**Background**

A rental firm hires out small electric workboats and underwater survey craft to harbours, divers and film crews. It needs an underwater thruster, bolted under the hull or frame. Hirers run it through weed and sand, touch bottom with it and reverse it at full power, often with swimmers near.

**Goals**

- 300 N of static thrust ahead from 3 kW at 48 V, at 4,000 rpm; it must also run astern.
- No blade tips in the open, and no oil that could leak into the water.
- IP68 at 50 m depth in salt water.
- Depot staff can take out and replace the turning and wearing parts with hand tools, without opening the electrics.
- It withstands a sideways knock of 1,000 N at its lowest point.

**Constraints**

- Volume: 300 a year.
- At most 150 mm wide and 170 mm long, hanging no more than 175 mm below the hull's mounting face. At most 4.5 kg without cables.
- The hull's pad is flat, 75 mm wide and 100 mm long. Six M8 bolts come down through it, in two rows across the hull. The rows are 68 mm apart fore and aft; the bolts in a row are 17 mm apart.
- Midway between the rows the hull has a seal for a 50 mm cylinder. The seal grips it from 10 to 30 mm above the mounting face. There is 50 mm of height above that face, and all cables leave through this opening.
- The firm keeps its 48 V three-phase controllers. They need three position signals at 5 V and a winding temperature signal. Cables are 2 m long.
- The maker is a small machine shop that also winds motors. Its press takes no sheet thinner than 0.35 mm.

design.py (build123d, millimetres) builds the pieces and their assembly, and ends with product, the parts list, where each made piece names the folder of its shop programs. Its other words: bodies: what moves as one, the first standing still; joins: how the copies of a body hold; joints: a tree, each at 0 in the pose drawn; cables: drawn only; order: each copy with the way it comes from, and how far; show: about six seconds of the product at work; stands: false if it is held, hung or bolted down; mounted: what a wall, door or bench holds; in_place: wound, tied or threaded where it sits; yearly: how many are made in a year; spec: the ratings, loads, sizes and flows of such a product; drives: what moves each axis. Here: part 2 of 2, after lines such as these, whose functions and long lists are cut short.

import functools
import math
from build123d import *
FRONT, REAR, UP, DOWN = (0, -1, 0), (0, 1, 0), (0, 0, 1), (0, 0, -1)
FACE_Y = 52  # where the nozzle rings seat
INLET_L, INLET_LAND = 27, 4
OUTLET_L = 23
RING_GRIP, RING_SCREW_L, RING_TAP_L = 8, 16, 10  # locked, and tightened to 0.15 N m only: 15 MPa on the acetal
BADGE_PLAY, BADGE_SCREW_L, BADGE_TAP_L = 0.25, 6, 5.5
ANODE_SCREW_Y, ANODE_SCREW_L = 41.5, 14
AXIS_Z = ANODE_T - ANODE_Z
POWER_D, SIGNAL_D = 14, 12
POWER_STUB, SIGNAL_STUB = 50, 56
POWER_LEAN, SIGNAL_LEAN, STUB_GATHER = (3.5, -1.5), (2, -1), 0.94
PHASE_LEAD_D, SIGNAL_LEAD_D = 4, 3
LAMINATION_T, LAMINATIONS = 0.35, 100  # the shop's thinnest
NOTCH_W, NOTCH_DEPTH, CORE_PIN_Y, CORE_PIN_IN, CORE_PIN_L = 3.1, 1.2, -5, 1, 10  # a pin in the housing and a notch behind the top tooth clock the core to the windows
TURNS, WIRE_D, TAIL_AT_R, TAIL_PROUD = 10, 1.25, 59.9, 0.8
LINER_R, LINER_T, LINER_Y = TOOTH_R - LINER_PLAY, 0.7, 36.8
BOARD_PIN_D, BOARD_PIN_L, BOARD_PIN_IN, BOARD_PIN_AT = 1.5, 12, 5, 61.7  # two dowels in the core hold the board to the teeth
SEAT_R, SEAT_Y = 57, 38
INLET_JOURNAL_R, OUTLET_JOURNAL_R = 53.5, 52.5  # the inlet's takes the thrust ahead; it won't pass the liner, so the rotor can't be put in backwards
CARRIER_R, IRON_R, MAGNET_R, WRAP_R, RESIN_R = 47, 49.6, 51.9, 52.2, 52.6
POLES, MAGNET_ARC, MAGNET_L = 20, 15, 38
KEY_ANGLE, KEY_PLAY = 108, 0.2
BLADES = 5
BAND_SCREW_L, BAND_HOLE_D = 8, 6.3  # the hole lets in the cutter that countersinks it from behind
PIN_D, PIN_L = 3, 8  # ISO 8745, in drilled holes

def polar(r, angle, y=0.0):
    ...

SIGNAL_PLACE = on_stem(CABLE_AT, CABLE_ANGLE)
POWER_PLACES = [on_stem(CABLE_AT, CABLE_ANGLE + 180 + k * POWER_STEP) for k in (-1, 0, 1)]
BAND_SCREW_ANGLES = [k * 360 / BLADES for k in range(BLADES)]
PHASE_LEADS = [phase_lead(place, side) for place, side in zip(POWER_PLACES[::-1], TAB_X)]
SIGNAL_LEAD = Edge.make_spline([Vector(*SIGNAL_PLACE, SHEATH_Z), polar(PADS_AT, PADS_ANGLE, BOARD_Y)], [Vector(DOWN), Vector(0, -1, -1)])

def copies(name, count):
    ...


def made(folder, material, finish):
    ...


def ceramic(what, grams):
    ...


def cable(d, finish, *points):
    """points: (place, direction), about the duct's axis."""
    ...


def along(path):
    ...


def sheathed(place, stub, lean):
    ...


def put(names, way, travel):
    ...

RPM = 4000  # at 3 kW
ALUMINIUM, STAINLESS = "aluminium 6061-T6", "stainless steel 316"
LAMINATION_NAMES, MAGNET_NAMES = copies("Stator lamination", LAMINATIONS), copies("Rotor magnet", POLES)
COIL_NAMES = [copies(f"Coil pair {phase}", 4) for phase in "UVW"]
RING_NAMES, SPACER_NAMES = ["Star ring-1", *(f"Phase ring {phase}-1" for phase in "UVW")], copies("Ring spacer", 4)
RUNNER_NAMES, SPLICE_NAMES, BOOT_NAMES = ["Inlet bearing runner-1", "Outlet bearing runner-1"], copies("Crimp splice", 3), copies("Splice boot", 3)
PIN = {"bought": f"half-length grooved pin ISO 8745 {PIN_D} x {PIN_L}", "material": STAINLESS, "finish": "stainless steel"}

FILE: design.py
COIL = {"bought": f"enamelled copper wire {WIRE_D} mm class F, 2 x {TURNS} turns on aramid slot paper", "material": "copper", "finish": "copper", "grams": 21.5}
EPOXY = {"bought": "epoxy potting resin, heat-conducting, class F, curing at 60 C", "material": "epoxy resin", "finish": "black plastic"}

product = {
    "name": "Rim-driven underwater thruster pod, 3 kW 48 V",
    "yearly": 300,
    "pieces": {
        "Stator housing": made("stator_housing", ALUMINIUM, "#2b2b2d paint"),
        "Mounting socket": made("mounting_socket", ALUMINIUM, "#2b2b2d paint"),
        "Stem sleeve": made("stem_sleeve", STAINLESS, "polished stainless steel"),
        "Stem cap": made("stem_cap", "PVC", "#262626 plastic"),
        "Badge": made("badge", STAINLESS, "stainless steel"),
        "Anode": made("anode", "zinc", "zinc"),
        "End flange": made("end_flange", ALUMINIUM, "dark grey anodised aluminium"),
        "Inlet ring": made("inlet_ring", "acetal (POM)", "#242424 plastic"),
        "Outlet ring": made("outlet_ring", "acetal (POM)", "#242424 plastic"),
        "Stator lamination": made("stator_lamination", "electrical steel M270-35A", "steel"),
        **{f"Phase ring {phase}": made(f"phase_ring_{phase.lower()}", "copper", "copper") for phase in "UVW"},
        "Star ring": made("star_ring", "copper", "copper"),
        "Hall sensor board": made("hall_board", "FR4", "green"),
        "Ring spacer": made("ring_spacer", "PET", "white plastic"),
        "Rotor carrier": made("rotor_carrier", STAINLESS, "stainless steel"),
        "Rotor back iron": made("back_iron", "mild steel S235", "zinc steel"),
        "Magnet comb": made("magnet_comb", "phenolic laminate", "#5a3a22 plastic"),
        "Propeller": made("propeller", "PBT-GF30", "#0a2fc8 plastic"),
        # Wire, resin and tape are bought; the maker winds and pours them in place
        "Coil pair U": COIL, "Coil pair V": COIL, "Coil pair W": COIL,
        "Stator potting": {**EPOXY, "grams": 193},
        "Stem potting": {"bought": "polyurethane cable-jointing resin for sea water, 85 Shore A", "material": "polyurethane resin", "finish": "black plastic", "grams": 73},
        "Rotor potting": {**EPOXY, "grams": 36},
        "Rotor wrap": {"bought": "glass-fibre tape, wound dry and soaked by the potting", "material": "glass fibre", "finish": "#303030 plastic", "grams": 7},
        "Socket weld": {"bought": "TIG filler rod AlMg5", "material": "aluminium", "finish": "#2b2b2d paint", "grams": 3.1},
        "Bore liner": {"bought": f"glass-epoxy tube EP GC 22, ground, {2 * LINER_R:g} x {LINER_T} x {2 * LINER_Y:g}", "material": "glass fibre epoxy", "finish": "#b9b27c plastic", "grams": 32},
        "Inlet bearing ring": ceramic(f"plain bearing ring {2 * INLET_JOURNAL_R:g} x {2 * SEAT_R} with tapered thrust lands", 76),
        "Outlet bearing ring": ceramic(f"plain bearing ring {2 * OUTLET_JOURNAL_R:g} x {2 * SEAT_R} with tapered thrust lands", 87),
        "Inlet bearing runner": ceramic(f"bearing sleeve {2 * CARRIER_R} x {2 * INLET_JOURNAL_R:g}", 60),
        "Outlet bearing runner": ceramic(f"bearing sleeve {2 * CARRIER_R} x {2 * OUTLET_JOURNAL_R:g}", 50),
        "Rotor magnet": {"bought": f"neodymium arc magnet N42SH {MAGNET_L} x 13 x {MAGNET_R - IRON_R:.1f}, epoxy coated", "material": "neodymium", "finish": "black paint", "grams": 8.7},
        "Splice boot": {"bought": "heat-shrink tubing 4:1, 16 mm, adhesive-lined", "material": "polyolefin", "finish": "black plastic", "grams": 1.4},
        "Crimp splice": {"bought": "parallel crimp splice 25 mm2, tinned copper, 100 A", "material": "copper", "finish": "tin", "grams": 5.3},
        "Ring screw, thread lock": {"bought": f"ISO4762 M3x{RING_SCREW_L}", "material": STAINLESS, "finish": "stainless steel"},
        "Propeller screw, thread lock": {"bought": f"ISO10642 M4x{BAND_SCREW_L}", "material": STAINLESS, "finish": "stainless steel"},
        "Anode screw, thread lock": {"bought": f"ISO10642 M4x{ANODE_SCREW_L}", "material": STAINLESS, "finish": "stainless steel"},
        "Badge screw, thread lock": {"bought": f"ISO7380 M3x{BADGE_SCREW_L}", "material": STAINLESS, "finish": "stainless steel"},
        "Socket pin": PIN, "Key pin": PIN, "Stop pin": PIN,
        "Core pin": {**PIN, "bought": f"full-length grooved pin with pilot ISO 8739 {PIN_D} x {CORE_PIN_L}"},
        "Board pin": {"bought": f"ISO2338 {BOARD_PIN_D}x{BOARD_PIN_L}", "material": STAINLESS, "finish": "stainless steel"},
    },
    "bodies": {
        "frame": ["Stator housing-1"],
        "rotor": ["Rotor carrier-1", "Rotor back iron-1", *copies("Magnet comb", 2), *MAGNET_NAMES, "Rotor potting-1", "Rotor wrap-1", *RUNNER_NAMES,
                  "Key pin-1", "Propeller-1", *copies("Propeller screw, thread lock", BLADES)],
    },
    "joins": [
        # TIG, all round, the socket preheated, the groove filled from its root, the bead dressed to a blend; all seats in the housing are cut afterwards, in one set-up
        ["Mounting socket-1", "Stator housing-1", "weld"], *[["Socket weld-1", other, "weld"] for other in ("Stator housing-1", "Mounting socket-1")],
        ["Socket pin-1", "Mounting socket-1", "press"], ["Core pin-1", "Stator housing-1", "press"],
        ["Stem sleeve-1", "Mounting socket-1", "glue"],
        ["Stem cap-1", "Stem sleeve-1", "glue"],
        *[[flange, other, "glue"] for flange in copies("End flange", 2) for other in ("Stator housing-1", "Bore liner-1")],
        *[[pin, flange, "press"] for pin, flange in zip(copies("Stop pin", 2), copies("End flange", 2))],
        *[[a, b, "glue"] for a, b in zip(LAMINATION_NAMES, LAMINATION_NAMES[1:])],  # baked bonding varnish
        [LAMINATION_NAMES[0], "Stator housing-1", "glue"],
        *[[coil, LAMINATION_NAMES[0], "glue"] for phase in COIL_NAMES for coil in phase],  # varnished on their slot paper
        *[[coil, ring, "solder"] for phase, own in zip(COIL_NAMES, RING_NAMES[1:]) for coil in phase for ring in (own, "Star ring-1")],
        *[[spacer, ring, "glue"] for k, spacer in enumerate(SPACER_NAMES) for ring in RING_NAMES[max(k - 1, 0):k + 1]],  # one stiff stack
        *[[pin, LAMINATION_NAMES[-1], "glue"] for pin in copies("Board pin", 2)],
        ["Hall sensor board-1", "Coil pair U-2", "glue"],
        *[[boot, splice, "glue"] for boot, splice in zip(BOOT_NAMES, SPLICE_NAMES)],
        # Each resin bonds to all that it is poured round
        *[["Stator potting-1", other, "glue"] for other in ("Stator housing-1", "Mounting socket-1", *RING_NAMES, "Bore liner-1")],
        *[["Stem potting-1", other, "glue"] for other in ("Stator potting-1", "Stem sleeve-1", "Stem cap-1", *BOOT_NAMES)],
        *[[piece, "Rotor carrier-1", "glue"] for piece in ("Rotor back iron-1", *copies("Magnet comb", 2), *RUNNER_NAMES, "Rotor potting-1")],
        *[[piece, "Rotor back iron-1", "glue"] for piece in (*MAGNET_NAMES, "Rotor potting-1")],
        ["Rotor wrap-1", "Rotor potting-1", "glue"],
        ["Key pin-1", "Rotor carrier-1", "press"],
    ],
    "joints": [{"name": "rotor", "type": "hinge", "on": "frame", "moves": "rotor", "at": [0, 0, AXIS_Z], "axis": FRONT}],
    # 20 turns a phase link 4.5 mWb: 6.4 N m at 70 A rms. At 4000 rpm that is 2.7 kW, of which the blades take 2.0 for about 330 N of thrust
    "drives": [{"joint": "rotor", "by": [LAMINATION_NAMES[LAMINATIONS // 2], "Rotor magnet-1"], "rated": 6.4, "peak": 12, "speed": RPM * 6, "brake": False}],
    # Rails, both from the separate controller (48 V, 63 A from the battery, through fuse, key switch and stop contactor):
    #   phases U, V, W, 70 A rms, 140 for a second: orange 16 mm2 cable > splice > sleeved 6 mm2 lead > tab of its phase ring > four coil pairs > star ring
    #   5 V, 20 mA: grey six-core cable > Hall sensor board, with ground, three Hall signals and the winding's thermistor
    "cables": [
        *[cable(POWER_D, "#f26522 rubber", *sheathed(place, POWER_STUB, POWER_LEAN)) for place in POWER_PLACES],
        cable(SIGNAL_D, "#aab6b8 rubber", *sheathed(SIGNAL_PLACE, SIGNAL_STUB, SIGNAL_LEAN)),
        *[cable(PHASE_LEAD_D, "white rubber", *along(path)) for path in PHASE_LEADS],
        cable(SIGNAL_LEAD_D, "#aab6b8 rubber", *along(SIGNAL_LEAD)),
    ],
    "order": [
        put("Stator housing-1", UP, 10),
        {"group": "socket", "steps": [{"put": ["Mounting socket-1"]}, put("Socket pin-1", DOWN, 20), put("Socket weld-1", DOWN, 20)]},
        put("@socket", UP, 30),
        put("Core pin-1", UP, 30),
        {"group": "stator", "steps": [
            {"put": LAMINATION_NAMES[:1]}, *[put(name, FRONT, 5) for name in LAMINATION_NAMES[1:]],
            *[{"put": phase, "in_place": "wound"} for phase in COIL_NAMES],
            *[put(name, REAR, 20) for pair in zip(SPACER_NAMES, RING_NAMES) for name in pair],
            put(copies("Board pin", 2), FRONT, 15)]},
        put("@stator", FRONT, 95),
        # Both ends of the housing are still open, and the cables slide freely. The signal cable is led down the socket and out at the front, soldered to the board there, and drawn back as the board goes on
        put("Hall sensor board-1", FRONT, 30),
        # Each power cable is crimped to its lead and booted on the bench. The lead goes down the socket, and is soldered to its tab through the rear end, 18 inside it
        *[step for phase, splice, boot in zip("WVU", SPLICE_NAMES, BOOT_NAMES)
          for step in ({"group": f"cable {phase}", "steps": [{"put": [splice]}, put(boot, DOWN, 30)]}, put(f"@cable {phase}", UP, 30))],
        *[{"group": f"{end} flange", "steps": [{"put": [flange]}, put(pin, UP, 15)]} for end, flange, pin in zip(("inlet", "outlet"), copies("End flange", 2), copies("Stop pin", 2))],
        put("@outlet flange", REAR, 30), put("Bore liner-1", FRONT, 100), put("@inlet flange", FRONT, 30),
        put("Anode-1", DOWN, 10), put(copies("Anode screw, thread lock", 2), DOWN, 20),  # its screws clock the flanges while their glue sets
        put("Stem sleeve-1", UP, 40), put("Stem cap-1", UP, 15),
        {"put": ["Stator potting-1"], "in_place": "poured"}, {"put": ["Stem potting-1"], "in_place": "poured"},
        put("Outlet bearing ring-1", REAR, 25), put("Outlet ring-1", REAR, 20), put(copies("Ring screw, thread lock", 12)[6:], REAR, 35),
        {"group": "rotor", "steps": [
            {"put": ["Rotor carrier-1"]}, put("Key pin-1", polar(1, KEY_ANGLE), 15), put("Magnet comb-2", FRONT, 65), put("Rotor back iron-1", FRONT, 65),
            put(MAGNET_NAMES, FRONT, 65), put("Magnet comb-1", FRONT, 30),
            {"put": ["Rotor wrap-1"], "in_place": "wound"}, {"put": ["Rotor potting-1"], "in_place": "poured"},
            put(RUNNER_NAMES[0], FRONT, 15), put(RUNNER_NAMES[1], REAR, 15),
            put("Propeller-1", FRONT, 95),
            *[put(name, -polar(1, a), 10) for name, a in zip(copies("Propeller screw, thread lock", BLADES), BAND_SCREW_ANGLES)]]},
        put("@rotor", FRONT, 110),  # balanced first; a guide holds it off the core
        put("Inlet bearing ring-1", FRONT, 25), put("Inlet ring-1", FRONT, 20), put(copies("Ring screw, thread lock", 12)[:6], FRONT, 35),
        put("Badge-1", (-1, 0, 0), 10), put(copies("Badge screw, thread lock", 2), (-1, 0, 0), 15),
    ],
    "show": [{"move": {"rotor": 180}, "seconds": 1.2}, {"move": {"rotor": 1440}, "seconds": 3, "steady": True}, {"move": {"rotor": 720}, "seconds": 2}],
    "stands": False,
    "mounted": ["Mounting socket-1"],
    "spec": {"size": [135, 150, None], "grams": 3500, "volts": 48, "watts": 3000, "ip": 68, "depth_m": 50, "rpm": RPM, "use": "boat, wet, salt water",
             "flows": [{"of": "water", "in": [0, -FACE_Y - INLET_L + 2, AXIS_Z], "out": [0, FACE_Y + OUTLET_L - 2, AXIS_Z]}],
             "loads": [{"on": "Propeller-1", "newtons": 330, "way": FRONT}, {"joint": "rotor", "newton_metres": 12}]},
}
